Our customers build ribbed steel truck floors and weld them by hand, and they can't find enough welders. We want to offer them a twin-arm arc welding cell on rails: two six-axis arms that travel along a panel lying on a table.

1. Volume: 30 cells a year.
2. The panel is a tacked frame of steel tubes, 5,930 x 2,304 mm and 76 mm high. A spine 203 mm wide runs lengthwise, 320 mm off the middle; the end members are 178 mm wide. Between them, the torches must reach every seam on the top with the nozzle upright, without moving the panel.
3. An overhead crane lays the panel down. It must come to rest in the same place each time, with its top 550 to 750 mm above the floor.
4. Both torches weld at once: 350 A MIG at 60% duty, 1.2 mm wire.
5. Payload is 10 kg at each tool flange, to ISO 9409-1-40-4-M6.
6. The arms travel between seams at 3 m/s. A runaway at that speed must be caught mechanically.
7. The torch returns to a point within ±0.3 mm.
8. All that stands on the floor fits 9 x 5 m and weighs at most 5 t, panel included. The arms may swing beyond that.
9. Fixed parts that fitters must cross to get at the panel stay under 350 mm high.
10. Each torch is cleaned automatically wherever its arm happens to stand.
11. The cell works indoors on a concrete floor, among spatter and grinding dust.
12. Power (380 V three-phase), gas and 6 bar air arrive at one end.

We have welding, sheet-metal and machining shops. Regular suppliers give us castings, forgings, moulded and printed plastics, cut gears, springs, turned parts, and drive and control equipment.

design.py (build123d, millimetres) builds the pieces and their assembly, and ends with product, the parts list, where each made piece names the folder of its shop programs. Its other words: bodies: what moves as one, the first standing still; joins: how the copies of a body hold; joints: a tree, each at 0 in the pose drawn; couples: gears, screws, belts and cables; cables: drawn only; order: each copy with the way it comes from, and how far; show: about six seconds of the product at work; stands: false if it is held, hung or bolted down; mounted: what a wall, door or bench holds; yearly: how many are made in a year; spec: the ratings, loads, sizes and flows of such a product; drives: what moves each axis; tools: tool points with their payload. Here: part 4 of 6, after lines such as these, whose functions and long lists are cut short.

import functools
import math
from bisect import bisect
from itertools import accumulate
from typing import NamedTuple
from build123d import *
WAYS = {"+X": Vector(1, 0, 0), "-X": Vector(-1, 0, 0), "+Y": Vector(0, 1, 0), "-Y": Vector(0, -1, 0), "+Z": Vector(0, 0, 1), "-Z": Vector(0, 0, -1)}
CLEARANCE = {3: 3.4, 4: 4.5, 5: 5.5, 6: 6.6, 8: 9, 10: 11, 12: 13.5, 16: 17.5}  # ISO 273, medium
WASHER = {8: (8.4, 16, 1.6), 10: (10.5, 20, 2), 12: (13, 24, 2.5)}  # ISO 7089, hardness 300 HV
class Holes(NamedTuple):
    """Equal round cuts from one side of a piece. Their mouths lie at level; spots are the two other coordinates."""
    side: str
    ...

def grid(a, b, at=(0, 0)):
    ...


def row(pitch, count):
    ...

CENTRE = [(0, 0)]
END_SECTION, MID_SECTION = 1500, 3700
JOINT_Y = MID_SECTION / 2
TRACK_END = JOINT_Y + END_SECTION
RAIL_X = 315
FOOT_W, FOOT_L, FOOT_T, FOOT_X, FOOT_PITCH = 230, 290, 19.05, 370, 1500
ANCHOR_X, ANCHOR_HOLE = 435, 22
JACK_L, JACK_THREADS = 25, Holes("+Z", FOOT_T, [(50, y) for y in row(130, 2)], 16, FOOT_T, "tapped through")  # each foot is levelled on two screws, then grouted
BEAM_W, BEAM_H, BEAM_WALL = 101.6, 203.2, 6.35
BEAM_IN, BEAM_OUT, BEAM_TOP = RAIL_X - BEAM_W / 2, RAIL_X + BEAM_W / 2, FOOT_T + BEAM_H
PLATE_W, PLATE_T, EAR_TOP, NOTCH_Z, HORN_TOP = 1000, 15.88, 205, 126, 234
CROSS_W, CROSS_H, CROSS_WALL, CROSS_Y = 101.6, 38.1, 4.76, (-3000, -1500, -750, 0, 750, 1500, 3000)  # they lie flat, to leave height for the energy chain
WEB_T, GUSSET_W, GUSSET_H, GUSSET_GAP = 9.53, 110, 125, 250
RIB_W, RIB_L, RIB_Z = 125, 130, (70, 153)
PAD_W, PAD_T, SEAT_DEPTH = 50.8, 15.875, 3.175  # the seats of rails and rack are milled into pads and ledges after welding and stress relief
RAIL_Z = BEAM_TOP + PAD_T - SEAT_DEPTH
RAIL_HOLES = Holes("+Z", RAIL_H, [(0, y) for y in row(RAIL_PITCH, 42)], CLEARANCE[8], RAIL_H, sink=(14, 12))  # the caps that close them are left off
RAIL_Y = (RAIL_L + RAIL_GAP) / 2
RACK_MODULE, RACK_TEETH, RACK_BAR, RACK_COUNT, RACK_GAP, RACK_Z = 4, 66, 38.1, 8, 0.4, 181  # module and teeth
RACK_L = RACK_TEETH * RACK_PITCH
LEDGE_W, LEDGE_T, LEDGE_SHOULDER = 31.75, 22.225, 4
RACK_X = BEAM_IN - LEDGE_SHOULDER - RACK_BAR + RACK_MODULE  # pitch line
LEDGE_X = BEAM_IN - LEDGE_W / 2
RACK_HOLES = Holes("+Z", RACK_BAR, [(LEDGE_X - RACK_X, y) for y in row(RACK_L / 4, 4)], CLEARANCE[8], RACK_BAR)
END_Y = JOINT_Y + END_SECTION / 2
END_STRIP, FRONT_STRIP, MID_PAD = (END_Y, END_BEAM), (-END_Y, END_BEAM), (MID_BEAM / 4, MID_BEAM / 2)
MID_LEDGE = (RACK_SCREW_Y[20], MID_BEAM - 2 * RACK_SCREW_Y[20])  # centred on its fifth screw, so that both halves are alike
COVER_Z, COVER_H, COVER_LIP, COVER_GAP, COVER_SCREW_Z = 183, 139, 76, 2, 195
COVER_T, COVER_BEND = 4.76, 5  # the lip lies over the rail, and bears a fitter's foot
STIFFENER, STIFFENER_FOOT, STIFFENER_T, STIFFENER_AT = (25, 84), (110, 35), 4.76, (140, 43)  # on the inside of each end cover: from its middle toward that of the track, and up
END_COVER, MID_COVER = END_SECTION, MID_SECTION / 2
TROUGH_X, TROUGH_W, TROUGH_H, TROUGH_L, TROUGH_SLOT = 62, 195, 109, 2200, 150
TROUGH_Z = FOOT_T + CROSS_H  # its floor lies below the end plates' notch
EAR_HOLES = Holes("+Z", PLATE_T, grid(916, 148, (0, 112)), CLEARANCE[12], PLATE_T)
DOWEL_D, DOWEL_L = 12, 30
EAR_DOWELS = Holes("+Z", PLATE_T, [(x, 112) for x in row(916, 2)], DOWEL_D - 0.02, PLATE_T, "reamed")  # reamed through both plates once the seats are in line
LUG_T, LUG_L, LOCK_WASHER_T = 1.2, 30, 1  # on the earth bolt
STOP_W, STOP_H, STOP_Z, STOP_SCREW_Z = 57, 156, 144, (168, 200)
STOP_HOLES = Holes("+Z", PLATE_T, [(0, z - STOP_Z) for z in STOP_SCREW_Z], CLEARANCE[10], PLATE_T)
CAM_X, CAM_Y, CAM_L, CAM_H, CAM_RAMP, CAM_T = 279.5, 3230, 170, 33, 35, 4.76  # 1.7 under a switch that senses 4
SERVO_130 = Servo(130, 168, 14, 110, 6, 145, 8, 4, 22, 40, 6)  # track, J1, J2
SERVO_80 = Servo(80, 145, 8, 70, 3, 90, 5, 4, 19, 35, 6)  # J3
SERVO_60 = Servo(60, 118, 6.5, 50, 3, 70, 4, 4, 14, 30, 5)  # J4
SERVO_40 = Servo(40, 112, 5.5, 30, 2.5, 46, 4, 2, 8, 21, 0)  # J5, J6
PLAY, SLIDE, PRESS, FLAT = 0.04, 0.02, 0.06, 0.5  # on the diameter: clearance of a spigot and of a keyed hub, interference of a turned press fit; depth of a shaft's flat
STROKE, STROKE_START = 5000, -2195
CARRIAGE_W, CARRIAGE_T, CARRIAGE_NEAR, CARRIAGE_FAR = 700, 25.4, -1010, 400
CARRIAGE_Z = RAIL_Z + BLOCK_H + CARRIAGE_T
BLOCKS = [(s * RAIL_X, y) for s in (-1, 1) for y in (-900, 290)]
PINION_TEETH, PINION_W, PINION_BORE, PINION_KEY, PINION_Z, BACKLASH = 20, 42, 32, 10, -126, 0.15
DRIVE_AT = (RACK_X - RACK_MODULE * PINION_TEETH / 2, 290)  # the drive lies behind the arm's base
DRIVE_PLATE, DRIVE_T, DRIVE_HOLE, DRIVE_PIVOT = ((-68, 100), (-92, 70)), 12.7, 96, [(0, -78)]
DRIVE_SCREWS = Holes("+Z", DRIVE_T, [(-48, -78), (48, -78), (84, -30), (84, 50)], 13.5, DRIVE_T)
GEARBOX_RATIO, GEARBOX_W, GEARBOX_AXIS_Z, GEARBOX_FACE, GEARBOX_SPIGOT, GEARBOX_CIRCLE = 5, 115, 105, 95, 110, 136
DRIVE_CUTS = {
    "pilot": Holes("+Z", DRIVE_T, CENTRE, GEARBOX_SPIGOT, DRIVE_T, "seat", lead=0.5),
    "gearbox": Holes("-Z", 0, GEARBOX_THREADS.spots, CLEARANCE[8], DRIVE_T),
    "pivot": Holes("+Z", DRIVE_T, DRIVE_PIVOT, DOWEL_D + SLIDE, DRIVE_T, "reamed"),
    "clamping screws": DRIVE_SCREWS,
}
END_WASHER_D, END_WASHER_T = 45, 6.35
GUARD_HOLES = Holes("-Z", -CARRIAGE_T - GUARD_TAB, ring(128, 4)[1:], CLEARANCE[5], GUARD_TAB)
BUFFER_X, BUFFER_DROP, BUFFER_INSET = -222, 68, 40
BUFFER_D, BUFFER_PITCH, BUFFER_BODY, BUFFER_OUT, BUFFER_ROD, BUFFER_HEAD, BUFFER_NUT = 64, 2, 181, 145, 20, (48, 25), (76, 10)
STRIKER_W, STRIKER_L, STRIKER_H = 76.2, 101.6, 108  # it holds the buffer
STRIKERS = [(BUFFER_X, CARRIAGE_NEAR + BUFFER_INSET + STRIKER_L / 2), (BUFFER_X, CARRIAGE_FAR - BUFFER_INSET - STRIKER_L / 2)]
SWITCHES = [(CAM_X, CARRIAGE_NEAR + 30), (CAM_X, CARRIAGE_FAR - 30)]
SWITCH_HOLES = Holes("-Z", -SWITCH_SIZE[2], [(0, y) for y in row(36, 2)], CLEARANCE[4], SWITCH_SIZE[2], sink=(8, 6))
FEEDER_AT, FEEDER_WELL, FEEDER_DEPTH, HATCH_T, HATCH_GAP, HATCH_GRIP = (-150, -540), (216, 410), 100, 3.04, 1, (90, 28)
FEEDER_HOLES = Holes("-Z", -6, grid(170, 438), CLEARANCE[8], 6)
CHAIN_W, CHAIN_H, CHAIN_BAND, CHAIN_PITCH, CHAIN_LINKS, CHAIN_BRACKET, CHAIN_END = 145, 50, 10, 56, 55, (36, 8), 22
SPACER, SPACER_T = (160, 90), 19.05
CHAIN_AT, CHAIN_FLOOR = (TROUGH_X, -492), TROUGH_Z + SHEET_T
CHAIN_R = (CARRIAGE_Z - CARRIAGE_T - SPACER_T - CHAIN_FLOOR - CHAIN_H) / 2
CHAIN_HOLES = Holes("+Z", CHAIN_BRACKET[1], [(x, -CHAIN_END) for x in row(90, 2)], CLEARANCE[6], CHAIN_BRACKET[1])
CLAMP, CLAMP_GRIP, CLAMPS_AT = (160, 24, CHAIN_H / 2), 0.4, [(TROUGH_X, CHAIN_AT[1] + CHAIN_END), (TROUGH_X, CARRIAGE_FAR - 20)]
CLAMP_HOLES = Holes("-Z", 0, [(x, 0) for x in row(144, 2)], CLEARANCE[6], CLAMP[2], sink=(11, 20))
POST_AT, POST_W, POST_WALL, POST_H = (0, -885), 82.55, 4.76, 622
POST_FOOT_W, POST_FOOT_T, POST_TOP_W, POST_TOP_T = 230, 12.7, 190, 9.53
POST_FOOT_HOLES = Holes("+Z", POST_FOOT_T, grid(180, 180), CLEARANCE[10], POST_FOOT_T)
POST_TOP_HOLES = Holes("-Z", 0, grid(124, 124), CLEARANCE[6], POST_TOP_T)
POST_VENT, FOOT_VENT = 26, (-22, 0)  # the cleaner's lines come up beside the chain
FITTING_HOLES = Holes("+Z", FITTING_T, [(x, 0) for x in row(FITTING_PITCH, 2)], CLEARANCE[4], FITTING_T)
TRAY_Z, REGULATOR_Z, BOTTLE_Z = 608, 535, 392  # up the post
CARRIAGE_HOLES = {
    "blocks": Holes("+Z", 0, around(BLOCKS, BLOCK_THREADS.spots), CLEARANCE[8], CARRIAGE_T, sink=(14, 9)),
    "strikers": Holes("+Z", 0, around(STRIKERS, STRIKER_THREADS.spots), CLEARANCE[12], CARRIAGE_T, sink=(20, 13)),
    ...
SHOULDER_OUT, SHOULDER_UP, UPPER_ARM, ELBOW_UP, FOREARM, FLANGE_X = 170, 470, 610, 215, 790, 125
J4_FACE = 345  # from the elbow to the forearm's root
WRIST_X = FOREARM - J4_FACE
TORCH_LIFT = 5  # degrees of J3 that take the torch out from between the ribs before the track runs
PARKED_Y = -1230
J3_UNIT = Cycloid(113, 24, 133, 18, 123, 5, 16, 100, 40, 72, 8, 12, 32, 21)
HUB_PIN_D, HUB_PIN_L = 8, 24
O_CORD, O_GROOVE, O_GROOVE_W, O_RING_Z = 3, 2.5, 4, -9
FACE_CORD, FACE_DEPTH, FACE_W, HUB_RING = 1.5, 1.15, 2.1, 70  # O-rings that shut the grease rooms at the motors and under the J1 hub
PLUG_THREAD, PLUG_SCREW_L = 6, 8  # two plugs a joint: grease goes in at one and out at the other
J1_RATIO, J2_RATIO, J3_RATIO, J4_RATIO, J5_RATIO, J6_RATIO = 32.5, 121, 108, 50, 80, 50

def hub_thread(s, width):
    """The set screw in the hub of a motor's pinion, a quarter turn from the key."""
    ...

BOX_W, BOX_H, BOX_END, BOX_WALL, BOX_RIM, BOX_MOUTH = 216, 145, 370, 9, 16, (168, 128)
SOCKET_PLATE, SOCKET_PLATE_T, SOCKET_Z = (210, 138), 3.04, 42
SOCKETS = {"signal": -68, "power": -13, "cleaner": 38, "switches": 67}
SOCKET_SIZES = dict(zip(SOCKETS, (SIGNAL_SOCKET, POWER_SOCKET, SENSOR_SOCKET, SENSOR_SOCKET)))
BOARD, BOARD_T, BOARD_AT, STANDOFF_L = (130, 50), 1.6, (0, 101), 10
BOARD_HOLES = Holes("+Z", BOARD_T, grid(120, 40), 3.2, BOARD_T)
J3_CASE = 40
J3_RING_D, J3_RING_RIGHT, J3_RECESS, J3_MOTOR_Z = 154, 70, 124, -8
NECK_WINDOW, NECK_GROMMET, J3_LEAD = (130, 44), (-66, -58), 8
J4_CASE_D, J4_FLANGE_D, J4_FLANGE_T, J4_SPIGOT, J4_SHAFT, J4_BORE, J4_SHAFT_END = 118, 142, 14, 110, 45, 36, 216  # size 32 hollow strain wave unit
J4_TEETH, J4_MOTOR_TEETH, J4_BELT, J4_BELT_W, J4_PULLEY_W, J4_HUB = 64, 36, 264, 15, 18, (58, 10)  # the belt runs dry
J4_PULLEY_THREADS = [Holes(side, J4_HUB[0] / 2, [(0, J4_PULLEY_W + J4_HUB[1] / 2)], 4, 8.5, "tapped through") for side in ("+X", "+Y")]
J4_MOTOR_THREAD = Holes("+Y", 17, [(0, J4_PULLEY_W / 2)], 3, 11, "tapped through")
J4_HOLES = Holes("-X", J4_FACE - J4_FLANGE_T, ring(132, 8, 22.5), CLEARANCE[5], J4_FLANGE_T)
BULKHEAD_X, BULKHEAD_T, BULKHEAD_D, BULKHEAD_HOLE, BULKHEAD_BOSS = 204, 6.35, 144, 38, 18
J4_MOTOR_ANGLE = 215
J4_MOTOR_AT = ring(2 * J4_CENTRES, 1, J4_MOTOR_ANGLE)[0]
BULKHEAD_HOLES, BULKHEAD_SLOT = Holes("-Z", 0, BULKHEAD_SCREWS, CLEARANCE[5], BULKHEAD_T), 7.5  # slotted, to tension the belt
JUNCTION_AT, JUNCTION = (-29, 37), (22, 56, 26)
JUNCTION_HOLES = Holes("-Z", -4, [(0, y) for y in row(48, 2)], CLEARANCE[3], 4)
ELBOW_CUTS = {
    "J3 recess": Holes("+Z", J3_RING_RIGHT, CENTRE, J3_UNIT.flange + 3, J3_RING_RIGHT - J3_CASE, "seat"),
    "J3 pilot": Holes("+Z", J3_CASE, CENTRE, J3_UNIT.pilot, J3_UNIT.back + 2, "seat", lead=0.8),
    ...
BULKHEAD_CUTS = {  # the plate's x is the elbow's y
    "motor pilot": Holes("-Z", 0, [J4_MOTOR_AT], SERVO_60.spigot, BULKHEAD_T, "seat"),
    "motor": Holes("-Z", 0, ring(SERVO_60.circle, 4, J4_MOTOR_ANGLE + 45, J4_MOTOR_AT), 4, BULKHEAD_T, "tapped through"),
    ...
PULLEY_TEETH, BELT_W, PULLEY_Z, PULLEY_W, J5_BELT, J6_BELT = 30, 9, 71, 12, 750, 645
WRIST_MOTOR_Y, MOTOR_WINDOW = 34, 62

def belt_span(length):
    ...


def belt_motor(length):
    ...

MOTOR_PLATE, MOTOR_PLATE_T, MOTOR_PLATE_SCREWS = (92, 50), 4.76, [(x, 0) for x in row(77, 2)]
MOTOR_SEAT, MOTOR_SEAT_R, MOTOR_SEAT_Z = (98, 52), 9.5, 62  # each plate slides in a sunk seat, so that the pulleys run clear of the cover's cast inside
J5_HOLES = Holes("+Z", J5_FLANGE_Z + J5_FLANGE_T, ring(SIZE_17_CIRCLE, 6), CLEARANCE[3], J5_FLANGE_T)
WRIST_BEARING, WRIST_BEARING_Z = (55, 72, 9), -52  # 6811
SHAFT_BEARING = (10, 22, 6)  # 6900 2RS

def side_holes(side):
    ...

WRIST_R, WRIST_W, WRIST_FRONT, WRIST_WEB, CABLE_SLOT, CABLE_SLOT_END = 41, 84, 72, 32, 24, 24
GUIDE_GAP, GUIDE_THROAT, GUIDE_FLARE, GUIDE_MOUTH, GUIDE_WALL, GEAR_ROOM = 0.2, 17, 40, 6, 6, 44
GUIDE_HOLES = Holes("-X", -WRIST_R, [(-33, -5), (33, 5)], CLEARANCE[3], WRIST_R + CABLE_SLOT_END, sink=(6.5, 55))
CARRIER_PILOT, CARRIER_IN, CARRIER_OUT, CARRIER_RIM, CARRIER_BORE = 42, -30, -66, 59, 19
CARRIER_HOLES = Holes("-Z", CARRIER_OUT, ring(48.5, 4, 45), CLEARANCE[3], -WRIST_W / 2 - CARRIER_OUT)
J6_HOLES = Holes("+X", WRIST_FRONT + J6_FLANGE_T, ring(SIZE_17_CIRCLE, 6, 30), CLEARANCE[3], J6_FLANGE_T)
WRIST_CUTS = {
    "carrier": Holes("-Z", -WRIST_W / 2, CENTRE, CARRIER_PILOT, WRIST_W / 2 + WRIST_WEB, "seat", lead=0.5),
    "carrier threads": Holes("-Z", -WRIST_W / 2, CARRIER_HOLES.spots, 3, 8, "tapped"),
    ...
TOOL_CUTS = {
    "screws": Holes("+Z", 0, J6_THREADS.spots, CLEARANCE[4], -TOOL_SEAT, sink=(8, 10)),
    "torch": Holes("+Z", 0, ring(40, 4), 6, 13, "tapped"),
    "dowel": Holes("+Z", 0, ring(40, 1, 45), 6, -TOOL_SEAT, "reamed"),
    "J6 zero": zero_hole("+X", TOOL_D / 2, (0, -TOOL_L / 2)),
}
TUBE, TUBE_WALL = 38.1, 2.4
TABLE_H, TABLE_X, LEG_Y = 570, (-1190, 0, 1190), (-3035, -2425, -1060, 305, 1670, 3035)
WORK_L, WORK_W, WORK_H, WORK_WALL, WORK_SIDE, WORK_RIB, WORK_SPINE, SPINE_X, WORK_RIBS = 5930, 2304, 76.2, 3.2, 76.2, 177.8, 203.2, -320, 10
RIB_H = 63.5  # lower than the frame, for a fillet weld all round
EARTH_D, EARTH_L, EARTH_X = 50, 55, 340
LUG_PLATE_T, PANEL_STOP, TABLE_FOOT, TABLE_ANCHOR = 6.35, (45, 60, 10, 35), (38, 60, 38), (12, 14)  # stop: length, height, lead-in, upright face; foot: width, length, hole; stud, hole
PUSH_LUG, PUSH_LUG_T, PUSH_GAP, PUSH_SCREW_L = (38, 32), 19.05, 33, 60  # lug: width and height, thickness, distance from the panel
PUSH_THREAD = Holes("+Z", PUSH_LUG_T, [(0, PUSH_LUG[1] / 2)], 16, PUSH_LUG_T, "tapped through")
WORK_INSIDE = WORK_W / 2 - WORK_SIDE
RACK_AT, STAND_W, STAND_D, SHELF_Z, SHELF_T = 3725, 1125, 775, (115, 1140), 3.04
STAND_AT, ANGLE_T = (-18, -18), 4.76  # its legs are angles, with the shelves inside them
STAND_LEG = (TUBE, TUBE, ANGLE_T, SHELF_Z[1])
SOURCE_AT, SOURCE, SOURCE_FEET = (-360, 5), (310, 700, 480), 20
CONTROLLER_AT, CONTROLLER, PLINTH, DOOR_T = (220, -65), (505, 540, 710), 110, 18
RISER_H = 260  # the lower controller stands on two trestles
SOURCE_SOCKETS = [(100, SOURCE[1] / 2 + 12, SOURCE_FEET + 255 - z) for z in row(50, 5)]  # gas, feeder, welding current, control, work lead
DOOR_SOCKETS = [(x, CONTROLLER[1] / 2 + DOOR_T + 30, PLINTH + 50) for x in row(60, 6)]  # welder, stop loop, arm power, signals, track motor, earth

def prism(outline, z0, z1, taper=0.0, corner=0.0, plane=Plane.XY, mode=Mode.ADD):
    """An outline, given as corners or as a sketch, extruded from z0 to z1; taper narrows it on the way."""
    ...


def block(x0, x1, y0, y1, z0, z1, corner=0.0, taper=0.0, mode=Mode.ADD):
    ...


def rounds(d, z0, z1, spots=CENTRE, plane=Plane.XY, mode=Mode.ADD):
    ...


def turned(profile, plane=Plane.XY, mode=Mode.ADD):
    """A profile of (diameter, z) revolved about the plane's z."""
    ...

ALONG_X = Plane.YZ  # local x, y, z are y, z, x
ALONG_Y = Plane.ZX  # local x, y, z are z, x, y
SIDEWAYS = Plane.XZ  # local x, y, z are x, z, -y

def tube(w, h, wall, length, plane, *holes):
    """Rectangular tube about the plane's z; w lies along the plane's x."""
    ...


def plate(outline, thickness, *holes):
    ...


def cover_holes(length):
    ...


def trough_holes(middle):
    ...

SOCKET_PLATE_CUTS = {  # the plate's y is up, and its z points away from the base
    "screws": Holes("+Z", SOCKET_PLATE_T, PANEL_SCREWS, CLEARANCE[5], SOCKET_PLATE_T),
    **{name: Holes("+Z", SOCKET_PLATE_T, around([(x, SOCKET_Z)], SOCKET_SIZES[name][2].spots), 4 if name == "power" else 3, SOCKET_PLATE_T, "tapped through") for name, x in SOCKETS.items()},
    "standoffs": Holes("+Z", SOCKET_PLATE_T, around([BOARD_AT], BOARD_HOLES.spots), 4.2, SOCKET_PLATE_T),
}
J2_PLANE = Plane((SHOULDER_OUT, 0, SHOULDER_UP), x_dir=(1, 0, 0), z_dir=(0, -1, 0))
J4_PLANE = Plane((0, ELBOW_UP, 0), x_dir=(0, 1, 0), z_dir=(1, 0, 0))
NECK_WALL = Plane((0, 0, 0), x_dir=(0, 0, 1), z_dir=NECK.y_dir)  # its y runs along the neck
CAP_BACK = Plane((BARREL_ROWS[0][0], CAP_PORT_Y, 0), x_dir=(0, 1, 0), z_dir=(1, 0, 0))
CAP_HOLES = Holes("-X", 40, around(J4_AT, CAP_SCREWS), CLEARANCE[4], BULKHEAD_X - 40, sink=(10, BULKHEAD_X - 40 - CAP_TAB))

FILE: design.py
# ================================================================ table, work and rack: tubes lie along their own z
TUBES = {  # w, h, wall, length
    "Table leg": (TUBE, TUBE, TUBE_WALL, TABLE_H - TUBE),
    "Table rail": (TUBE, TUBE, TUBE_WALL, (LEG_Y[-1] - LEG_Y[0] + TUBE) / 2),  # two lengths, butt welded
    "Table bearer": (TUBE, TUBE, TUBE_WALL, TABLE_X[2] - TUBE),
    "Short brace": (TUBE, TUBE, TUBE_WALL, LEG_Y[1] - LEG_Y[0] - TUBE),
    "Long brace": (TUBE, TUBE, TUBE_WALL, LEG_Y[2] - LEG_Y[1] - TUBE),
    "Cross brace": (TUBE, TUBE, TUBE_WALL, 2 * TABLE_X[2] + TUBE),
    "Panel side": (WORK_SIDE, WORK_H, WORK_WALL, WORK_L),
    "Panel spine": (WORK_SPINE, WORK_H, WORK_WALL, WORK_L - 2 * WORK_RIB),
    "Panel end": (WORK_RIB, WORK_H, WORK_WALL, 2 * WORK_INSIDE),
    "Long panel rib": (WORK_RIB, RIB_H, WORK_WALL, WORK_INSIDE - SPINE_X - WORK_SPINE / 2),
    "Short panel rib": (WORK_RIB, RIB_H, WORK_WALL, WORK_INSIDE + SPINE_X - WORK_SPINE / 2),
    "Stand rail": (TUBE, TUBE, TUBE_WALL, STAND_W - 2 * ANGLE_T),
    "Trestle leg": (TUBE, TUBE, TUBE_WALL, RISER_H - TUBE),
    "Trestle rail": (TUBE, TUBE, TUBE_WALL, CONTROLLER[1]),
    "Stand tie": (TUBE, TUBE, TUBE_WALL, STAND_D - 2 * (TUBE + ANGLE_T)),
}


def make_frame_tube(name):
    return tube(*TUBES[name], Plane.XY)


def make_panel_stop():
    """The panel slides down its lead-in, and lies against x = 0."""
    length, height, lead, upright = PANEL_STOP
    with BuildSketch() as outline:
        Polygon((0, 0), (length, 0), (length, upright), (2 * lead, height), (lead, height), (0, upright), align=None)
    return plate(outline.sketch, LUG_PLATE_T)


def make_table_foot():
    """It is welded to a leg at y = 0."""
    width, length, hole = TABLE_FOOT
    with BuildSketch() as outline:
        Rectangle(width, length, align=(Align.CENTER, Align.MIN))
        fillet(outline.vertices().group_by(Axis.Y)[-1], 8)
        with Locations((0, hole)):
            Circle(TABLE_ANCHOR[1] / 2, mode=Mode.SUBTRACT)
    return plate(outline.sketch, LUG_PLATE_T)


def make_push_lug():
    """It stands on a table rail, with its z away from the panel."""
    with BuildSketch() as outline:
        Rectangle(*PUSH_LUG, align=(Align.CENTER, Align.MIN))
    return plate(outline.sketch, PUSH_LUG_T, PUSH_THREAD)


def make_stand_leg():
    w, h, wall, length = STAND_LEG
    with BuildPart() as part:
        Box(w, h, length)
        block(wall - w / 2, w, wall - h / 2, h, -length / 2, length / 2, mode=Mode.SUBTRACT)
    return part.part


def make_shelf():
    with BuildSketch() as outline:
        RectangleRounded(STAND_W - 24, STAND_D - 24, 6)
    return plate(outline.sketch, SHELF_T)


def make_power_source():
    """Its back, with fan, breaker and mains gland, faces -y."""
    (w, l, h), z0 = SOURCE, SOURCE_FEET
    back = SIDEWAYS.offset(l / 2)
    with BuildPart() as part:
        prism([(-l / 2, z0), (l / 2 - 30, z0), (l / 2, z0 + 130), (l / 2, z0 + h), (-l / 2, z0 + h)], -w / 2, w / 2, plane=ALONG_X)
        fillet(part.edges().filter_by(Axis.Y), 8)
        rounds(50, 0, z0, grid(w - 70, l - 140))
        for y in (-l / 2 + 70, l / 2 - 70):  # handles
            top = z0 + h
            prism([(-105, top), (-68, top + 72), (68, top + 72), (105, top), (72, top), (52, top + 50), (-52, top + 50), (-72, top)], -y - 14, -y + 14, plane=SIDEWAYS)
        for s in (-1, 1):  # louvres
            add([Solid.make_box(6, 130, 9, Plane((s * w / 2 - 3, l / 2 - 215, z0 + 190 + z))) for z in row(16, 18)], mode=Mode.SUBTRACT)
        with BuildSketch(back) as grille:
            with Locations((0, z0 + 135)):
                for r in (76, 56, 36):
                    Circle(r)
                    Circle(r - 15, mode=Mode.SUBTRACT)
                with PolarLocations(0, 4, angular_range=180):
                    Rectangle(160, 4, mode=Mode.SUBTRACT)
        extrude(amount=-25, mode=Mode.SUBTRACT)
        prism(grid(50, 60, (-85, z0 + 390)), 0, 28, corner=4, plane=back)
        rounds(34, 0, 40, [(-10, z0 + 350)], back)
        rounds(20, 0, 22, [(35, z0 + 345)], back)
        for x, y, z in SOURCE_SOCKETS:
            rounds(36, l / 2 - 20, y, [(z, x)], ALONG_Y)
    return part.part

def make_controller():
    """Its back panel faces -y, over an open plinth; the door is on the far side."""
    w, l, h = CONTROLLER
    back = SIDEWAYS.offset(l / 2)
    with BuildPart() as part:
        block(-w / 2, w / 2, -l / 2, l / 2, 0, h, corner=3)
        block(-w / 2 + 25, w / 2 - 25, -l / 2, l / 2, 0, PLINTH - 10, mode=Mode.SUBTRACT)
        prism(grid(w - 36, h - PLINTH - 36, (0, (h + PLINTH) / 2)), 0, -12, plane=back, mode=Mode.SUBTRACT)
        for k, width in enumerate((150, 200, 200, 180, 120)):  # vents
            for s in (-1, 1):
                prism(grid(width / 2 - 12, 7, (s * (width / 4), h - 65 - 22 * k)), -12, -20, plane=back, mode=Mode.SUBTRACT)
        for s in (-1, 1):  # grips
            prism(grid(130, 60, (0, h - 135)), s * w / 2, s * (w / 2 - 14), corner=6, plane=ALONG_X, mode=Mode.SUBTRACT)
        block(-w / 2 + 2, w / 2 - 2, l / 2, l / 2 + DOOR_T, PLINTH, h - 4, corner=3)  # door
        for x, y, z in DOOR_SOCKETS:
            rounds(30, l / 2, y, [(z, x)], ALONG_Y)
        door = Plane((0, l / 2 + DOOR_T, h - 90), z_dir=(0, 1, 0))
        turned([(0, 0), (24, 0), (24, 14), (40, 14), (40, 22), (30, 28), (0, 28)], door.shift_origin(door.origin + (150, 0, 0)))  # stop button
        rounds(60, 0, 25, plane=door.shift_origin(door.origin - (150, 0, 0)))  # main switch
        for z in (PLINTH + 90, h - 145):  # hinges
            rounds(22, z, z + 55, [(-w / 2 - 2, l / 2 + 6)])
        for z, d in ((470, 26), (360, 26), (305, 16), (265, 16)):  # sockets
            rounds(d, -w / 2 - 10, -w / 2, [(l / 2 - 85, z)], ALONG_X)
    return part.part


def make_work_clamp():
    with BuildPart() as part:
        turned([(0, 0), (EARTH_D, 0), (EARTH_D, 20), (24, 24), (24, EARTH_L), (0, EARTH_L)])
    return part.part


# ================================================================ standard parts
CAP_HEAD = {3: 5.5, 4: 7, 5: 8.5, 6: 10, 8: 13, 10: 16, 12: 18, 16: 24}  # ISO 4762
BUTTON_HEAD = {4: 7.6, 5: 9.5, 6: 10.5}  # ISO 7380
HEX_KEY = {3: 2.5, 4: 3, 5: 4, 6: 5, 8: 6, 10: 8, 12: 10, 16: 14}


def make_screw(d, length, button=False):
    tip, height = 0.1 * d, 0.55 * d if button else d
    head = [(BUTTON_HEAD[d], 0), (BUTTON_HEAD[d], 0.08 * d), (1.5 * d, 0.38 * d), (0.85 * d, height)] if button else [(CAP_HEAD[d], 0), (CAP_HEAD[d], 0.9 * d), (CAP_HEAD[d] - 0.2 * d, d)]
    with BuildPart() as part:
        turned([(0, -length), (d - 2 * tip, -length), (d, tip - length), (d, 0), *head, (0, height)])
        with BuildSketch(Plane.XY.offset(height)):
            RegularPolygon((0.6 * d if button else HEX_KEY[d]) / 2, 6, major_radius=False)
        extrude(amount=-0.55 * height, mode=Mode.SUBTRACT)
    return part.part


def make_nut():
    with BuildPart() as part:
        with BuildSketch():
            RegularPolygon(9, 6, major_radius=False)
            Circle(6, mode=Mode.SUBTRACT)
        extrude(amount=10.8)
    return part.part


def make_ring(bore, outside, z0, z1):
    with BuildPart() as part:
        turned([(bore, z0), (outside, z0), (outside, z1), (bore, z1)])
    return part.part


def make_washer(d):
    bore, outside, thick = WASHER[d]
    return make_ring(bore, outside, 0, thick)


def make_dowel(d, length):
    with BuildPart() as part:
        rounds(d, 0, length)
        chamfer(part.edges().filter_by(GeomType.CIRCLE), 0.1 * d)
    return part.part


def make_set_screw(d, length):
    return make_ring(0, d, -length, 0)


def make_grease_plug():
    return make_screw(PLUG_THREAD, PLUG_SCREW_L, True)


def make_standoff():
    return make_ring(3, 4.2, 0, STANDOFF_L)


def bearing_ring(size, outer):
    bore, outside, width = size
    race = bore + 0.32 * (outside - bore)
    return make_ring(race + 0.1, outside, 0, width) if outer else make_ring(bore, race, 0, width)


def make_o_ring(bore, cord):
    with BuildPart() as part:
        Torus((bore + cord) / 2, cord / 2)
    return part.part


# ================================================================ where each copy goes, in the order of assembly
PLACES, BODIES = {}, {"ground": []}
JOINS, JOINTS, COUPLES, DRIVES, TOOLS, CABLES, MOUNTED, SCREWS = [], [], [], [], [], [], [], {}
STANDING = Rot(90, 0, 0)  # a plate's y turned up, with its z toward -y
FLIPPED = Rot(0, 180, 0)


def point(frame, *xyz):
    return [round(v, 3) for v in (frame * Pos(*xyz)).position]


def way(frame, side, length=1):
    return [round(v, 5) for v in (Rot(*frame.orientation) * Pos(WAYS[side] * length)).position]


def enter(piece, on, *places):
    """Notes copies of a piece on a body, and gives their names."""
    known = PLACES.setdefault(piece, [])
    names = [f"{piece}-{len(known) + k + 1}" for k in range(len(places))]
    known += places
    BODIES.setdefault(on, []).extend(names)
    return names


def put(names, frame=Location(), side="+Z", travel=100):
    return {"put": list(names), "from": way(frame, side), "travel": travel}


def group(name, steps, frame=Location(), side="+Z", travel=100):
    return [{"group": name, "steps": steps}, put(["@" + name], frame, side, travel)]


def one_by_one(step, places, middle, distance):
    """Screws or nuts under something that overhangs: each comes in level from outside, and then along its axis."""
    out = [[round(math.copysign(distance, p - m)) if m is not None else 0 for p, m in zip(place.position, middle)] for place in places]
    return [{"put": [name], "path": [[step["travel"] * v for v in step["from"]], aside]} for name, aside in zip(step["put"], out)]


def screws(d, length, on, frames, holes, button=False, reach=0):
    """A screw in each of the holes, in each of the frames. All go in with thread locker."""
    frames = frames if isinstance(frames, list) else [frames]
    piece = f"{'Button screw' if button else 'Screw'} M{d}x{length}"
    SCREWS[piece] = (d, length, button)
    names = enter(piece, on, *[frame * p for frame in frames for p in holes.places(holes.sink[1])])
    return put(names, frames[0], holes.side, length + holes.sink[1] + reach + 5)


def screws_on_washers(d, length, on, frame, holes, reach=0):
    wide, sunk = holes.sink
    washers = enter(f"Washer M{d}", on, *[frame * p for p in holes.places(sunk)])
    return [put(washers, frame, holes.side, sunk + reach + 5), screws(d, length, on, frame, holes._replace(sink=(wide, sunk - WASHER[d][2])), reach=reach)]


def join(firsts, seconds, how):
    JOINS.extend([a, b, how] for a in firsts for b in seconds)


def bed_section(name, track, middle, length, plates):
    """One weldment. plates: the pieces at its near and far end."""
    at, kind, inner = track * Pos(0, middle, 0), "Middle" if length == MID_SECTION else "End", length / 2 - PLATE_T
    here = lambda ys: [y - middle for y in ys if abs(y - middle) < inner]
    feet_y = here(row(FOOT_PITCH, 5))
    pads_y, ledges_y = [row(2 * y, 2) if kind == "Middle" else [0] for y, _ in (MID_PAD, MID_LEDGE)]
    sides = {1: Rot(0, 0, 0), -1: Rot(0, 0, 180)}
    ends = [enter(piece, "ground", at * Pos(0, y, 0) * STANDING) for piece, y in zip(plates, (-inner, length / 2))]
    crosses = [enter("Cross tube" if y + middle else "Middle cross tube", "ground", at * Pos(0, y, FOOT_T + CROSS_H / 2))[0] for y in here(CROSS_Y)]
    steps, late = [put(crosses)], []
    for s, side in sides.items():
        beams = enter(f"{kind} beam", "ground", at * side * Pos(RAIL_X, 0, FOOT_T + BEAM_H / 2))
        pads = enter(f"{kind} rail pad", "ground", *[at * Pos(s * RAIL_X, y, BEAM_TOP + PAD_T / 2) * Rot(0, 0, 180 * (middle + y < 0)) for y in pads_y])
        join(beams, crosses + ends[0] + ends[1] + pads, "weld")  # MIG fillet welds throughout
        steps += [put(beams, side, "+X"), *[put([pad]) for pad in pads]]
        for y in feet_y:
            foot = enter("Foot", "ground", at * Pos(0, y, 0) * side * Pos(FOOT_X, 0, 0))
            gussets = enter("Gusset", "ground", *[at * Pos(0, y, 0) * side * Pos(BEAM_OUT, g + WEB_T / 2, FOOT_T) * STANDING for g in row(GUSSET_GAP, 2)])
            join(foot, beams, "weld")
            join(gussets, foot + beams, "weld")
            steps += [put(foot, side="-Z"), put(gussets, side, "+X", 150)]
            MOUNTED.extend(foot)
        for e, end, piece in zip((-1, 1), ends, plates):
            if kind == "Middle" or piece != "Joint plate":
                level = lambda z: Plane((s * BEAM_OUT, e * inner, z + s * e * WEB_T / 2), x_dir=(s, 0, 0), z_dir=(0, 0, -s * e)).location
                ribs = enter("Ear rib", "ground", *[at * level(z) for z in RIB_Z])
                join(ribs, beams + end, "weld")
                late.append(put(ribs, side, "+X", 150))
        if s > 0:
            ledge = enter(f"{'Front' if middle < 0 else kind} rack ledge", "ground", *[at * Pos(LEDGE_X, y, RACK_Z + SEAT_DEPTH - LEDGE_T / 2) for y in ledges_y])
            cams = enter("Limit cam", "ground", *[at * Pos(CAM_X - CAM_T / 2, y, BEAM_TOP) * ALONG_X.location for y in here((-CAM_Y, CAM_Y))])
            join(beams, ledge + cams, "weld")
            steps += [put(ledge)] + ([put(cams)] if cams else [])
    steps += [put(ends[0], side="-Y"), put(ends[1], side="+Y"), *late]
    return group(name, steps, travel=400)


def earth_point(track):
    """The bed is earthed at a lower ear hole of its back plate; x points to the table and z out of the plate."""
    x, z = EAR_HOLES.spots[0]
    inward = math.copysign(1, -track.position.X)
    return track * Plane((-inward * x, TRACK_END, z), x_dir=(inward, 0, 0), z_dir=(0, 1, 0)).location


def cable_clamp(on, frame, length):
    """Two halves and their screws, on a face whose z points to them."""
    outer = frame * Pos(0, 0, 2 * CLAMP[2]) * Rot(180, 0, 0)
    return [put(enter("Cable clamp", on, at), frame, travel=60) for at in (frame, outer)] + [screws(6, length, on, outer, CLAMP_HOLES)]


def track_bed(side, track):
    """Bed, troughs, energy chain, racks and stops. Only the far track has stop bars."""
    near_plate = "Stop plate" if side == "far" else "End plate"
    steps = (bed_section(f"{side} middle section", track, 0, MID_SECTION, ("Joint plate", "Joint plate"))
             + bed_section(f"{side} front section", track, -END_Y, END_SECTION, (near_plate, "Joint plate"))
             + bed_section(f"{side} back section", track, END_Y, END_SECTION, ("Joint plate", "End plate")))
    seams = [track * Pos(0, y, 0) * STANDING for y in (-JOINT_Y, JOINT_Y)]
    bolts, middle = [f * p for f in seams for p in EAR_HOLES.places()], (track.position.X, None, None)
    steps += one_by_one(screws(12, 45, "ground", seams, EAR_HOLES), bolts, middle, 70)
    steps += one_by_one(put(enter("Nut M12", "ground", *[p * Pos(0, 0, -2 * PLATE_T) * FLIPPED for p in bolts]), side="+Y", travel=20), bolts, middle, 70)
    joint_plates = [f"Joint plate-{len(PLACES['Joint plate']) - k}" for k in (3, 1, 2, 0)]
    for seam, pair, outward in zip(seams, (joint_plates[:2], joint_plates[2:]), ("-Y", "+Y")):
        places = [seam * p for p in EAR_DOWELS.places(PLATE_T + DOWEL_L / 2)]
        dowels = enter("Dowel", "ground", *places)
        join(dowels, pair, "press")
        steps += one_by_one(put(dowels, side=outward, travel=DOWEL_L + 5), places, middle, 70)
    earth = earth_point(track)
    steps += [put(enter("Earth lock washer", "ground", earth), earth, travel=10), put(enter("Earth lug", "ground", earth * Pos(0, 0, LOCK_WASHER_T)), earth, travel=10),
              screws(12, 30, "ground", earth, Holes("+Z", LOCK_WASHER_T + LUG_T, CENTRE, CLEARANCE[12], PLATE_T)),
              put(enter("Nut M12", "ground", earth * Pos(0, 0, -PLATE_T) * FLIPPED), earth, "-Z", 20)]
    feet = PLACES["Foot"][len(PLACES.get("Anchor", [])):]
    steps.append(put(enter("Levelling screw", "ground", *[foot * p for foot in feet for p in JACK_THREADS.places(FOOT_T - JACK_L)]), travel=30))
    anchors = enter("Anchor", "ground", *[foot * Pos(ANCHOR_X - FOOT_X, 0, 0) for foot in feet])
    JOINS.extend([name, name.replace("Anchor", "Foot"), "glue"] for name in anchors)  # the resin holds it in the floor, and its nut clamps the foot
    steps.append(put(anchors, travel=50))
    along = lambda y, turn: track * Pos(TROUGH_X, y, TROUGH_Z) * Rot(0, 0, turn)
    steps += [put(enter("Middle trough", "ground", along(0, 90)), travel=200), screws(6, 10, "ground", along(0, 90), trough_holes(0), True, 40)]
    lining = enter("Trough grommet", "ground", along(0, 90))
    join(lining, [f"Middle trough-{len(PLACES['Middle trough'])}"], "press")
    steps.append(put(lining, travel=20))
    for s in (-1, 1):
        frame = along(s * TROUGH_L, s * 90)
        trough, cap = enter("End trough", "ground", frame), enter("Trough cap", "ground", frame * Pos((TROUGH_L - COVER_GAP) / 2, 0, 0) * ALONG_X.location)
        join(trough, cap, "weld")
        steps += group(f"{side} trough {s}", [put(trough), put(cap, frame, "+X", 20)], travel=200) + [screws(6, 10, "ground", frame, trough_holes(TROUGH_L), True, 40)]
    fixed_end = track * Pos(TROUGH_X, 0, CHAIN_FLOOR)
    moving_end = fixed_end * Pos(0, PARKED_Y + CHAIN_AT[1], 2 * CHAIN_R + CHAIN_H) * FLIPPED
    chain = enter("Chain fixed end", "ground", fixed_end) + enter("Chain moving end", f"{side} carriage", moving_end)
    steps += [put(chain, travel=200), screws(6, 16, "ground", fixed_end, CHAIN_HOLES, True, 50), *cable_clamp("ground", fixed_end * Pos(0, CHAIN_END, 0), 40)]
    racks = [track * Pos(RACK_X, y, RACK_Z) for y in row(RACK_L, RACK_COUNT)]
    steps += [put(enter("Rack", "ground", *racks)), screws(8, 55, "ground", racks, RACK_HOLES)]
    if side == "far":
        bars = [track * Pos(s * RAIL_X, -TRACK_END, STOP_Z) * STANDING for s in (-1, 1)]
        steps += [put(enter("Stop bar", "ground", *bars), side="-Y", travel=30), screws(10, 30, "ground", bars, STOP_HOLES)]
    return steps


def rails(track, carriage, on):
    steps = []
    for s in (-1, 1):
        front, back = [track * Pos(s * RAIL_X, e * RAIL_Y, RAIL_Z) for e in (-1, 1)]
        for rail in (back, front):  # the one hole that falls between two pads stays empty
            spots = [(x, y) for x, y in RAIL_HOLES.spots if abs(abs(rail.position.Y + y) - JOINT_Y) > PLATE_T]
            steps += [put(enter("Rail", "ground", rail), travel=60), screws(8, 25, "ground", rail, RAIL_HOLES._replace(spots=spots))]
        blocks = enter("Runner block", on, *[carriage * Pos(x, y, RAIL_Z - CARRIAGE_Z) for x, y in BLOCKS if x * s > 0])
        steps += [put([name], side="+Y", travel=5700) for name in blocks]
    return steps


def rail_covers(track):
    steps = []
    for turn in (0, 180):
        for piece, length, ys in (("End rail cover", END_COVER, (-END_Y, END_Y)), ("Middle rail cover", MID_COVER, row(MID_COVER, 2))):
            frames = [track * Rot(0, 0, turn) * Pos(-BEAM_OUT - COVER_T, y, COVER_Z) * ALONG_X.location for y in ys]
            for frame, y in zip(frames, ys):
                cover = enter(piece, "ground", frame)
                if length == END_COVER:
                    stiffener = enter("Cover stiffener", "ground", frame * Pos(-math.copysign(STIFFENER_AT[0], y), STIFFENER_AT[1], COVER_T))
                    join(cover, stiffener, "weld")
                    steps += group(f"{cover[0]} weldment", [put(cover), put(stiffener, frame, travel=50)], frame, "-Z", 60)
                else:
                    steps.append(put(cover, travel=150))
            steps.append(screws(5, 10, "ground", frames, cover_holes(length), True))
    return steps


def motor(size, on, rotor_body, frame, turn=0.0):
    """The four parts of a servo motor; the first is its case and the second its rotor."""
    return (enter(f"Motor {size}", on, frame) + enter(f"Rotor {size}", rotor_body, frame * Rot(0, 0, turn))
            + enter(f"Brake {size}", on, frame) + enter(f"Encoder {size}", on, frame))


def pinion_on(piece, on, end, s, width):
    """A motor's pinion with its teeth at the shaft's end and its hub toward the motor: the copy, and the steps that fit it."""
    at, thread = end * Rot(180, 0, 0), hub_thread(s, width)
    pinion = enter(piece, on, at)
    return pinion, [put(pinion, end, travel=40), put(enter("Pinion set screw", on, at * thread.places()[0]), at, thread.side, 10)]


def sealing(on, frame, cuts, pilot, plugs=None):
    """The O-ring at a pilot's mouth, and the plugs of that grease room."""
    recess = cuts[f"{pilot} seal"]
    ring_in = put(enter(f"Face O-ring {recess.d - 2 * FACE_W:.0f}", on, frame * recess.places(FACE_DEPTH / 2)[0]), frame, recess.side, 5)
    return [ring_in] + ([put(enter("Grease plug", on, *[frame * p for p in cuts[plugs].places()]), frame, cuts[plugs].side, 15)] if plugs else [])


def hinge(name, on, moves, frame, side="+Z", limits=None):
    JOINTS.append({"name": name, "type": "hinge", "on": on, "moves": moves, "at": point(frame, 0, 0, 0), "axis": way(frame, side), **({"range": list(limits)} if limits else {})})


def spins(name, on, frame, side, drive, between, ratio=None, **more):
    """A shaft that follows another joint; its body has its name."""
    hinge(name, on, name, frame, side)
    COUPLES.append({"follows": name, "drive": drive, "between": between, **({"ratio": ratio} if ratio else {}), **more})


def driven(joint, parts, rated, peak, speed, **more):
    DRIVES.append({"joint": joint, "by": parts[:2], "rated": rated, "peak": peak, "speed": speed, "brake": True, **more})


def frames_of(pose):
    """The links' coordinates in a pose."""
    f = {"track": Pos(pose["x"], 0, 0), "carriage": Pos(pose["x"], pose["y"], CARRIAGE_Z)}
    f["turret"] = f["carriage"] * Rot(0, 0, pose["heading"])
    f["shoulder"] = f["turret"] * J2_PLANE.location
    f["upper arm"] = f["shoulder"] * Rot(0, 0, 90 + pose["lean"])
    f["elbow"] = f["upper arm"] * Pos(UPPER_ARM, 0, 0) * Rot(0, 0, -90 - pose["lean"] - pose["dip"])
    f["forearm"] = f["elbow"] * Pos(J4_FACE, ELBOW_UP, 0)
    f["fork"] = f["forearm"] * Pos(WRIST_X, 0, 0)
    f["wrist"] = f["fork"] * Rot(0, 0, pose["dip"] - 90)
    f["flange"] = f["wrist"] * Pos(FLANGE_X, 0, 0) * ALONG_X.location
    return f


def carriage(side, pose, f):
    """The plate with all that hangs under it, and the drive."""
    c, on, name = f["carriage"], f"{side} carriage", lambda word: f"{side} {word}"
    under = c * Pos(0, 0, -CARRIAGE_T)
    JOINTS.append({"name": name("track"), "type": "slide", "on": "ground", "moves": on, "at": point(c, 0, 0, 0), "axis": [0, 1, 0], "range": [STROKE_START - pose["y"], STROKE_START + STROKE - pose["y"]],
                   "after": {name("J3"): TORCH_LIFT}})
    base_plate, dowels = enter("Carriage plate", on, c), enter("Dowel", on, *[c * p for p in CARRIAGE_HOLES["dowels"].places(DOWEL_L / 2)])
    grommet = enter("Grommet", on, under * Pos(*POST_AT, 0) * Pos(*FOOT_VENT, 0)) + enter("Feed grommet", on, under)
    join(base_plate, dowels + grommet, "press")  # grommets and bushes also have a lip that snaps behind the edge
    switches, feeder = [under * Pos(x, y, 0) for x, y in SWITCHES], under * Pos(*FEEDER_AT, 0)
    drive, clamps = c * Pos(*DRIVE_AT, 0), [under * Pos(x, y, -drop) * Rot(180, 0, 0) for (x, y), drop in zip(CLAMPS_AT, (SPACER_T, 0))]
    raised = drive * Pos(0, 0, DRIVE_T)
    turned_by = Rot(0, 0, -math.degrees((pose["y"] + DRIVE_AT[1]) / (RACK_MODULE * PINION_TEETH / 2)))
    motor_at = raised * Plane((0, GEARBOX_FACE, GEARBOX_AXIS_Z), x_dir=(0, 0, 1), z_dir=(0, -1, 0)).location
    gearbox = enter("Track gearbox", on, raised) + enter("Track gearbox output", name("pinion"), raised * turned_by) + enter("Track gearbox input", name("track rotor"), motor_at)
    pinion = enter("Track pinion", name("pinion"), drive * turned_by * Pos(0, 0, PINION_Z))
    washer_at = drive * Pos(0, 0, PINION_Z - END_WASHER_T)
    servo = motor(130, on, name("track rotor"), motor_at)
    rack = len(PLACES["Rack"]) - RACK_COUNT // 2 + math.floor((pose["y"] + DRIVE_AT[1]) / RACK_L) + 1
    spins(name("pinion"), on, drive, "+Z", name("track"), [pinion[0], f"Rack-{rack}"], -math.degrees(2 / (RACK_MODULE * PINION_TEETH)))
    spins(name("track rotor"), on, motor_at, "+Z", name("pinion"), [gearbox[2], gearbox[1]], GEARBOX_RATIO, unit=True)
    driven(name("track"), servo, 740, 2200, 3000)
    steps = [put(base_plate), put(dowels, travel=30), put(grommet, side="-Z", travel=20),
             put(enter("Striker", on, *[under * Pos(x, y, 0) for x, y in STRIKERS]), side="-Z"), screws(12, 30, on, c, CARRIAGE_HOLES["strikers"])]
    for (x, y), s in zip(STRIKERS, (-1, 1)):
        buffer = under * Plane((x, y + s * STRIKER_L / 2, -BUFFER_DROP), x_dir=(1, 0, 0), z_dir=(0, s, 0)).location
        steps += [put(enter("Buffer", on, buffer), buffer, travel=BUFFER_BODY + 5), put(enter("Buffer nut", on, buffer * Pos(0, 0, -STRIKER_L) * FLIPPED), buffer, "-Z", BUFFER_BODY - STRIKER_L + 5)]
    case, hatch = enter("Wire feeder", on, feeder), enter("Feeder hatch", on, c * Pos(*FEEDER_AT, -HATCH_T))
    join(hatch, case, "rests")
    steps += [put(enter("Limit switch", on, *switches), side="-Z"), screws(4, 25, on, switches, SWITCH_HOLES), put(case, side="-Z"), screws(8, 20, on, feeder, FEEDER_HOLES),
              put(enter("Chain spacer", on, under * Pos(*CHAIN_AT, -SPACER_T)), side="-Z"), *cable_clamp(on, clamps[0], 60), *cable_clamp(on, clamps[1], 40),
              put(enter("Pinion guard", on, drive), side="-Z", travel=130), screws(5, 12, on, drive, GUARD_HOLES, reach=110)]
    unit = [put(enter("Drive plate", on, drive)), put(gearbox, travel=150), screws(8, 25, on, drive, DRIVE_CUTS["gearbox"]),
            put(pinion, side="-Z", travel=60), put(enter("End washer", name("pinion"), washer_at), side="-Z", travel=20),
            screws(12, 30, name("pinion"), washer_at, Holes("-Z", 0, CENTRE, CLEARANCE[12], END_WASHER_T)),
            put(servo, side="+Y", travel=60), screws(8, 25, on, motor_at, SERVO_130.holes(), reach=100)]
    steps = group(name("carriage group"), steps, travel=200) + [screws(8, 25, on, c, CARRIAGE_HOLES["blocks"]), screws(6, 45, on, c, CARRIAGE_HOLES["chain"]), put(hatch, travel=20)]
    return steps + group(name("track drive"), unit, travel=160) + screws_on_washers(10, 35, on, drive, DRIVE_SCREWS)


def cleaner(side, f):
    on, foot_at = f"{side} carriage", f["carriage"] * Pos(*POST_AT, 0)
    post_at = foot_at * Pos(0, 0, POST_FOOT_T)
    top_at = post_at * Pos(0, 0, POST_H)
    foot, post, top = enter("Post foot", on, foot_at), enter("Post", on, post_at), enter("Post top", on, top_at)
    join(post, foot + top, "weld")
    steps = group(f"{side} post", [put(foot), put(post), put(top)]) + [screws(10, 30, on, foot_at, POST_FOOT_HOLES)]
    steps += [put(enter("Torch cleaner", on, top_at * Pos(0, 0, POST_TOP_T))), screws(6, 20, on, top_at, POST_TOP_HOLES)]
    for piece, turn, z in (("Spatter tray", -90, TRAY_Z), ("Air regulator", 0, REGULATOR_Z), ("Oil bottle", 0, BOTTLE_Z)):
        at = post_at * Rot(0, 0, turn) * Pos(0, -POST_W / 2, z) * STANDING
        steps += [put(enter(piece, on, at), at, travel=60), screws(4, 8, on, at, FITTING_HOLES, True)]
    return steps


def cycloid(axis, unit, case_body, case_at, output_body, output_at, input_body, input_at, input_piece):
    """A reducer with its O-ring, as steps of a group, and the names of its case, output and input."""
    parts = enter(f"{axis} reducer", case_body, case_at) + enter(f"{axis} reducer output", output_body, output_at) + enter(input_piece, input_body, input_at)
    seal = enter(f"{axis} O-ring", case_body, case_at * Pos(0, 0, O_RING_Z))
    steps = [put(parts), put(seal, case_at, "-Z", 60)]
    if unit.pin:
        pin = enter("Hub pin", output_body, output_at * unit.hub_pin().places(HUB_PIN_L / 2)[0])
        join(pin, parts[1:2], "press")
        steps.append(put(pin, output_at, travel=20))
    return steps, parts


def belt_drive(axis, name, f, length, turn, driven_body, driven_at):
    """A wrist motor on its plate, two pulleys and their belt; turn is 0 on the right and 180 on the left."""
    on, rotor, side = name("forearm"), name(f"{axis} rotor"), "-Z" if turn else "+Z"
    plate_at = f["forearm"] * Pos(*belt_motor(length), 0) * Rot(0, turn, 0) * Pos(0, 0, MOTOR_SEAT_Z)
    motor_at = plate_at * Rot(0, 0, 180)
    servo, pulleys, fitting = motor(40, on, rotor, motor_at), [], []
    for shaft, at in ((rotor, motor_at * Pos(0, 0, PULLEY_Z - MOTOR_SEAT_Z)), (driven_body, driven_at * Pos(0, 0, -PULLEY_Z - PULLEY_W if turn else PULLEY_Z))):
        pulleys += enter("Pulley", shaft, at)
        grub = enter("Pulley set screw", shaft, at * Plane((SERVO_40.shaft / 2 - FLAT + 8, 0, PULLEY_W / 2), z_dir=(1, 0, 0)).location)
        fitting.append([put(pulleys[-1:], f["forearm"], side, 20), put(grub, at, "+X", 16)])
    steps = [put(enter("Wrist motor plate", on, plate_at)), put(servo, plate_at, "-Z", 40), screws(4, 10, on, motor_at, SERVO_40.holes(), reach=110), *fitting[0]]
    slope = -math.degrees(math.asin(WRIST_MOTOR_Y / belt_span(length)))
    strap = enter(f"{axis} belt", on, f["fork"] * Pos(0, 0, WAYS[side].Z * (PULLEY_Z + PULLEY_W / 2)) * Rot(0, 0, slope))
    spins(rotor, on, motor_at, "+Z", driven_body, pulleys, belt=strap[0])
    slots = Holes("+Z", MOTOR_PLATE_T, MOTOR_PLATE_SCREWS, CLEARANCE[4], MOTOR_PLATE_T)
    return servo, fitting[1] + group(name(f"{axis} motor"), steps, f["forearm"], side, 150) + [{"put": strap, "in_place": "wound"}, screws(4, 12, on, plate_at, slots, True)]


def forearm(name, f):
    """The forearm with the wrist and both its drives."""
    on, wrist, flange = name("forearm"), name("wrist"), name("flange")
    fa, fork, w = f["forearm"], f["fork"], f["wrist"]
    casting, housing = enter("Forearm", on, fa), enter("Wrist housing", wrist, w)
    big_at = fork * Pos(0, 0, WRIST_BEARING_Z - WRIST_BEARING[2])
    big = enter("Wrist bearing outer ring", on, big_at) + enter("Wrist bearing inner ring", wrist, big_at)
    j5 = enter("J5 reducer", on, fork) + enter("J5 reducer output", wrist, w) + enter("J5 wave generator", name("J5 shaft"), fork)
    j6 = enter("J6 reducer", wrist, w) + enter("J6 reducer output", flange, w) + enter("J6 wave generator", name("J6 shaft"), w) + enter("J6 guard tube", flange, w)
    carrier, mitre = enter("Bearing carrier", wrist, w), enter("Mitre pinion", name("J6 cross shaft"), w) + enter("Mitre wheel", name("J6 shaft"), w)
    shaft_bearings = []
    for z, side in ((CARRIER_IN - SHAFT_BEARING[2], "+Z"), (CARRIER_OUT, "-Z")):
        rings = enter("Shaft bearing outer ring", wrist, fork * Pos(0, 0, z)) + enter("Shaft bearing inner ring", name("J6 cross shaft"), fork * Pos(0, 0, z))
        join(rings[:1], carrier, "press")
        join(rings[1:], mitre[:1], "press")
        shaft_bearings.append(put(rings, fa, side, 30))
    # The pinion is pressed in while a tube can still back the first bearing's inner ring; the second bearing follows, under a sleeve that bears on both its rings.
    trunnion = [put(carrier), put(big, fa, "+Z", 40), shaft_bearings[0], put(mitre[:1], fa, "+Z", 70), shaft_bearings[1]]
    join(big[:1], casting, "press")
    join(big[1:], carrier, "press")
    join(mitre[1:], j6[2:3], "press")
    join(j6[3:], j6[1:2], "press")
    spins(name("J5 shaft"), on, fork, "+Z", name("J5"), [j5[2], j5[1]], -J5_RATIO, unit=True)
    spins(name("J6 shaft"), wrist, w, "+X", name("J6"), [j6[2], j6[1]], -J6_RATIO, unit=True)
    spins(name("J6 cross shaft"), wrist, fork, "+Z", name("J6 shaft"), mitre, 1)
    j5_motor, right = belt_drive("J5", name, f, J5_BELT, 0, name("J5 shaft"), fork)
    j6_motor, left = belt_drive("J6", name, f, J6_BELT, 180, name("J6 cross shaft"), w)
    driven(name("J5"), j5_motor, 22, 43, 400)
    driven(name("J6"), j6_motor, 15, 34, 600, **{"with": name("J5")})
    wrist_screws = WRIST_CUTS["J5 screws"]._replace(side="-Z", level=WRIST_WEB)
    grommet = enter("Root grommet", on, fa)
    join(casting, grommet, "press")
    steps = [put(casting), put(grommet, fa, "-X", 25), put(housing, w, "+X", 150), put(j5, fa, "+Z", 50), screws(3, 16, on, fork, J5_HOLES), screws(4, 20, wrist, w, wrist_screws, reach=100)]
    steps += group(name("trunnion"), trunnion, fa, "-Z", 80) + [screws(3, 30, wrist, w, CARRIER_HOLES)]
    steps += group(name("J6 unit"), [put(j6), put(mitre[1:], w, "-X", 35)], w, "+X", 80) + [screws(3, 20, wrist, w, J6_HOLES)]
    guide = [put(enter("Cable guide", wrist, w)), put(enter("Guide O-ring", wrist, w * Pos(GUIDE_MOUTH + GUIDE_WALL / 2, 0, 0) * ALONG_X.location), w, "+X", 20)]
    steps += group(name("guide"), guide, w, "-X", 70) + [screws(3, 16, wrist, w, GUIDE_HOLES)]
    steps += [put(enter("Grease plug", wrist, w * plug.places()[0]), w, plug.side, 15) for plug in (WRIST_CUTS["top plug"], WRIST_CUTS["bottom plug"])]
    steps += [put(enter("Tool flange", flange, f["flange"]), w, "+X", 30), screws(4, 25, flange, f["flange"], TOOL_CUTS["screws"])] + right + left
    for piece, side in (("Right cover", "+Z"), ("Left cover", "-Z")):
        steps += [put(enter(piece, on, fa), fa, side, 40), screws(4, 25, on, fa, side_holes(side))]
    return steps

def elbow(name, f):
    """The elbow with the drives of J3 and J4, the forearm and the cap."""
    on, e = name("elbow"), f["elbow"]
    case_at, motor_at = e * Pos(0, 0, J3_CASE), e * Pos(0, 0, J3_MOTOR_Z) * Rot(0, 0, -90)
    unit, j3 = cycloid("J3", J3_UNIT, on, case_at, name("upper arm"), f["upper arm"] * Pos(UPPER_ARM, 0, J3_CASE), name("J3 rotor"), motor_at, "J3 input gear")
    servo = motor(80, on, name("J3 rotor"), motor_at)
    spins(name("J3 rotor"), on, motor_at, "+Z", name("J3"), [j3[2], j3[1]], -J3_RATIO, unit=True)
    driven(name("J3"), servo, 245, 612, 200)
    casting, grommet = enter("Elbow", on, e), enter("Neck grommet", on, e * NECK_WALL.location * Pos(0, NECK_WINDOW[0], 0))
    join(casting, grommet, "press")
    steps = [put(casting), put(grommet, e * NECK_WALL.location, "-Z", 20)] + group(name("J3 unit"), unit, e, "+Z", 70) + [screws(5, 30, on, case_at, J3_UNIT.case_holes())]
    steps += sealing(on, e, ELBOW_CUTS, "motor", "J3 plugs") + [put(servo, e, "-Z", 70), screws(5, 20, on, motor_at, SERVO_80.holes(), reach=120)]
    axis, unit_at, shaft, rotor = e * J4_PLANE.location, e * Pos(0, ELBOW_UP, 0), name("J4 shaft"), name("J4 rotor")
    j4 = enter("J4 reducer", on, unit_at) + enter("J4 reducer output", name("forearm"), unit_at) + enter("J4 wave generator", shaft, unit_at) + enter("J4 guard tube", name("forearm"), unit_at)
    pulley_at = axis * Pos(0, 0, J4_SHAFT_END)
    join(j4[3:], j4[1:2], "press")
    large = enter("J4 pulley", shaft, pulley_at)
    root = [put(j4, e, "-X", 40), screws(5, 25, name("forearm"), unit_at, J4_HOLES, reach=20), put(large, e, "-X", 60)]
    root += [put(enter("J4 set screw", shaft, pulley_at * thread.places()[0]), pulley_at, thread.side, 12) for thread in J4_PULLEY_THREADS]
    spins(shaft, on, axis, "+Z", name("J4"), [j4[2], j4[1]], -J4_RATIO, unit=True)
    steps += group(name("forearm group"), forearm(name, f) + root, e, "+X", 120) + [screws(5, 25, on, e, ELBOW_CUTS["J4 screws"], reach=80)]
    plate_at, motor_at = axis * Pos(0, 0, BULKHEAD_X), axis * Pos(*J4_MOTOR_AT, BULKHEAD_X) * Rot(0, 0, J4_MOTOR_ANGLE - 180)
    servo, small_at = motor(60, on, rotor, motor_at), motor_at * Pos(0, 0, J4_SHAFT_END - BULKHEAD_X)
    small, strap = enter("J4 motor pulley", rotor, small_at), enter("J4 belt", on, pulley_at * Pos(0, 0, J4_PULLEY_W / 2) * Rot(0, 0, J4_MOTOR_ANGLE))
    grub = enter("Pulley set screw", rotor, small_at * J4_MOTOR_THREAD.places(J4_MOTOR_THREAD.level - SERVO_60.shaft / 2 - 8)[0])
    spins(rotor, on, motor_at, "+Z", shaft, small + large, belt=strap[0])
    driven(name("J4"), servo, 76, 216, 400)
    junction_at = plate_at * Pos(*JUNCTION_AT, 0)
    module = [put(enter("J4 motor plate", on, plate_at)), put(servo, e, "-X", 50), screws(4, 12, on, motor_at, SERVO_60.holes(), reach=110), put(small, e, "+X", 30), put(grub, small_at, "+Y", 16),
              put(enter("Junction block", on, junction_at), e, "-X", 40), screws(3, 10, on, junction_at, JUNCTION_HOLES, reach=25),
              put(enter("Pull drive", on, plate_at), plate_at, "+X", 80), screws(4, 16, on, plate_at, BULKHEAD_CUTS["pull drive"])]
    steps += group(name("J4 motor"), module, e, "-X", 140) + [{"put": strap, "in_place": "wound"}, screws(5, 16, on, plate_at, BULKHEAD_HOLES)]
    cap, grommet = enter("Elbow cap", on, e), enter("Cap grommet", on, e * CAP_BACK.location)
    join(cap, grommet, "press")
    return steps + [put(cap, e, "-X", 170), screws(4, 12, on, e, CAP_HOLES), put(grommet, e, "-X", 20)]


def connector_plate(name, f):
    on, at = name("carriage"), f["carriage"] * Pos(0, BOX_END, 0) * Rot(0, 0, 180) * STANDING
    sheet = enter("Connector plate", on, at)
    standoffs = enter("Standoff", on, *[at * p * FLIPPED for p in SOCKET_PLATE_CUTS["standoffs"].places()])
    join(sheet, standoffs, "press")
    board_at = at * Pos(*BOARD_AT, SOCKET_PLATE_T - STANDOFF_L) * FLIPPED
    steps = [put(sheet), put(standoffs, at, travel=20)]
    for line, x in SOCKETS.items():
        socket = at * Pos(x, SOCKET_Z, SOCKET_PLATE_T)
        piece, screw = {"power": ("Power connector", (4, 8)), "signal": ("Signal connector", (3, 6))}.get(line, ("Sensor connector", (3, 6)))
        steps += [put(enter(piece, on, socket), at, travel=40), screws(*screw, on, socket, SOCKET_SIZES[line][2], reach=45)]
    steps += [put(enter("Encoder board", on, board_at), board_at, travel=30), screws(3, 6, on, board_at, BOARD_HOLES)]
    return group(name("connector group"), steps, side="+Y", travel=60) + [screws(5, 12, on, at, SOCKET_PLATE_CUTS["screws"], True)]
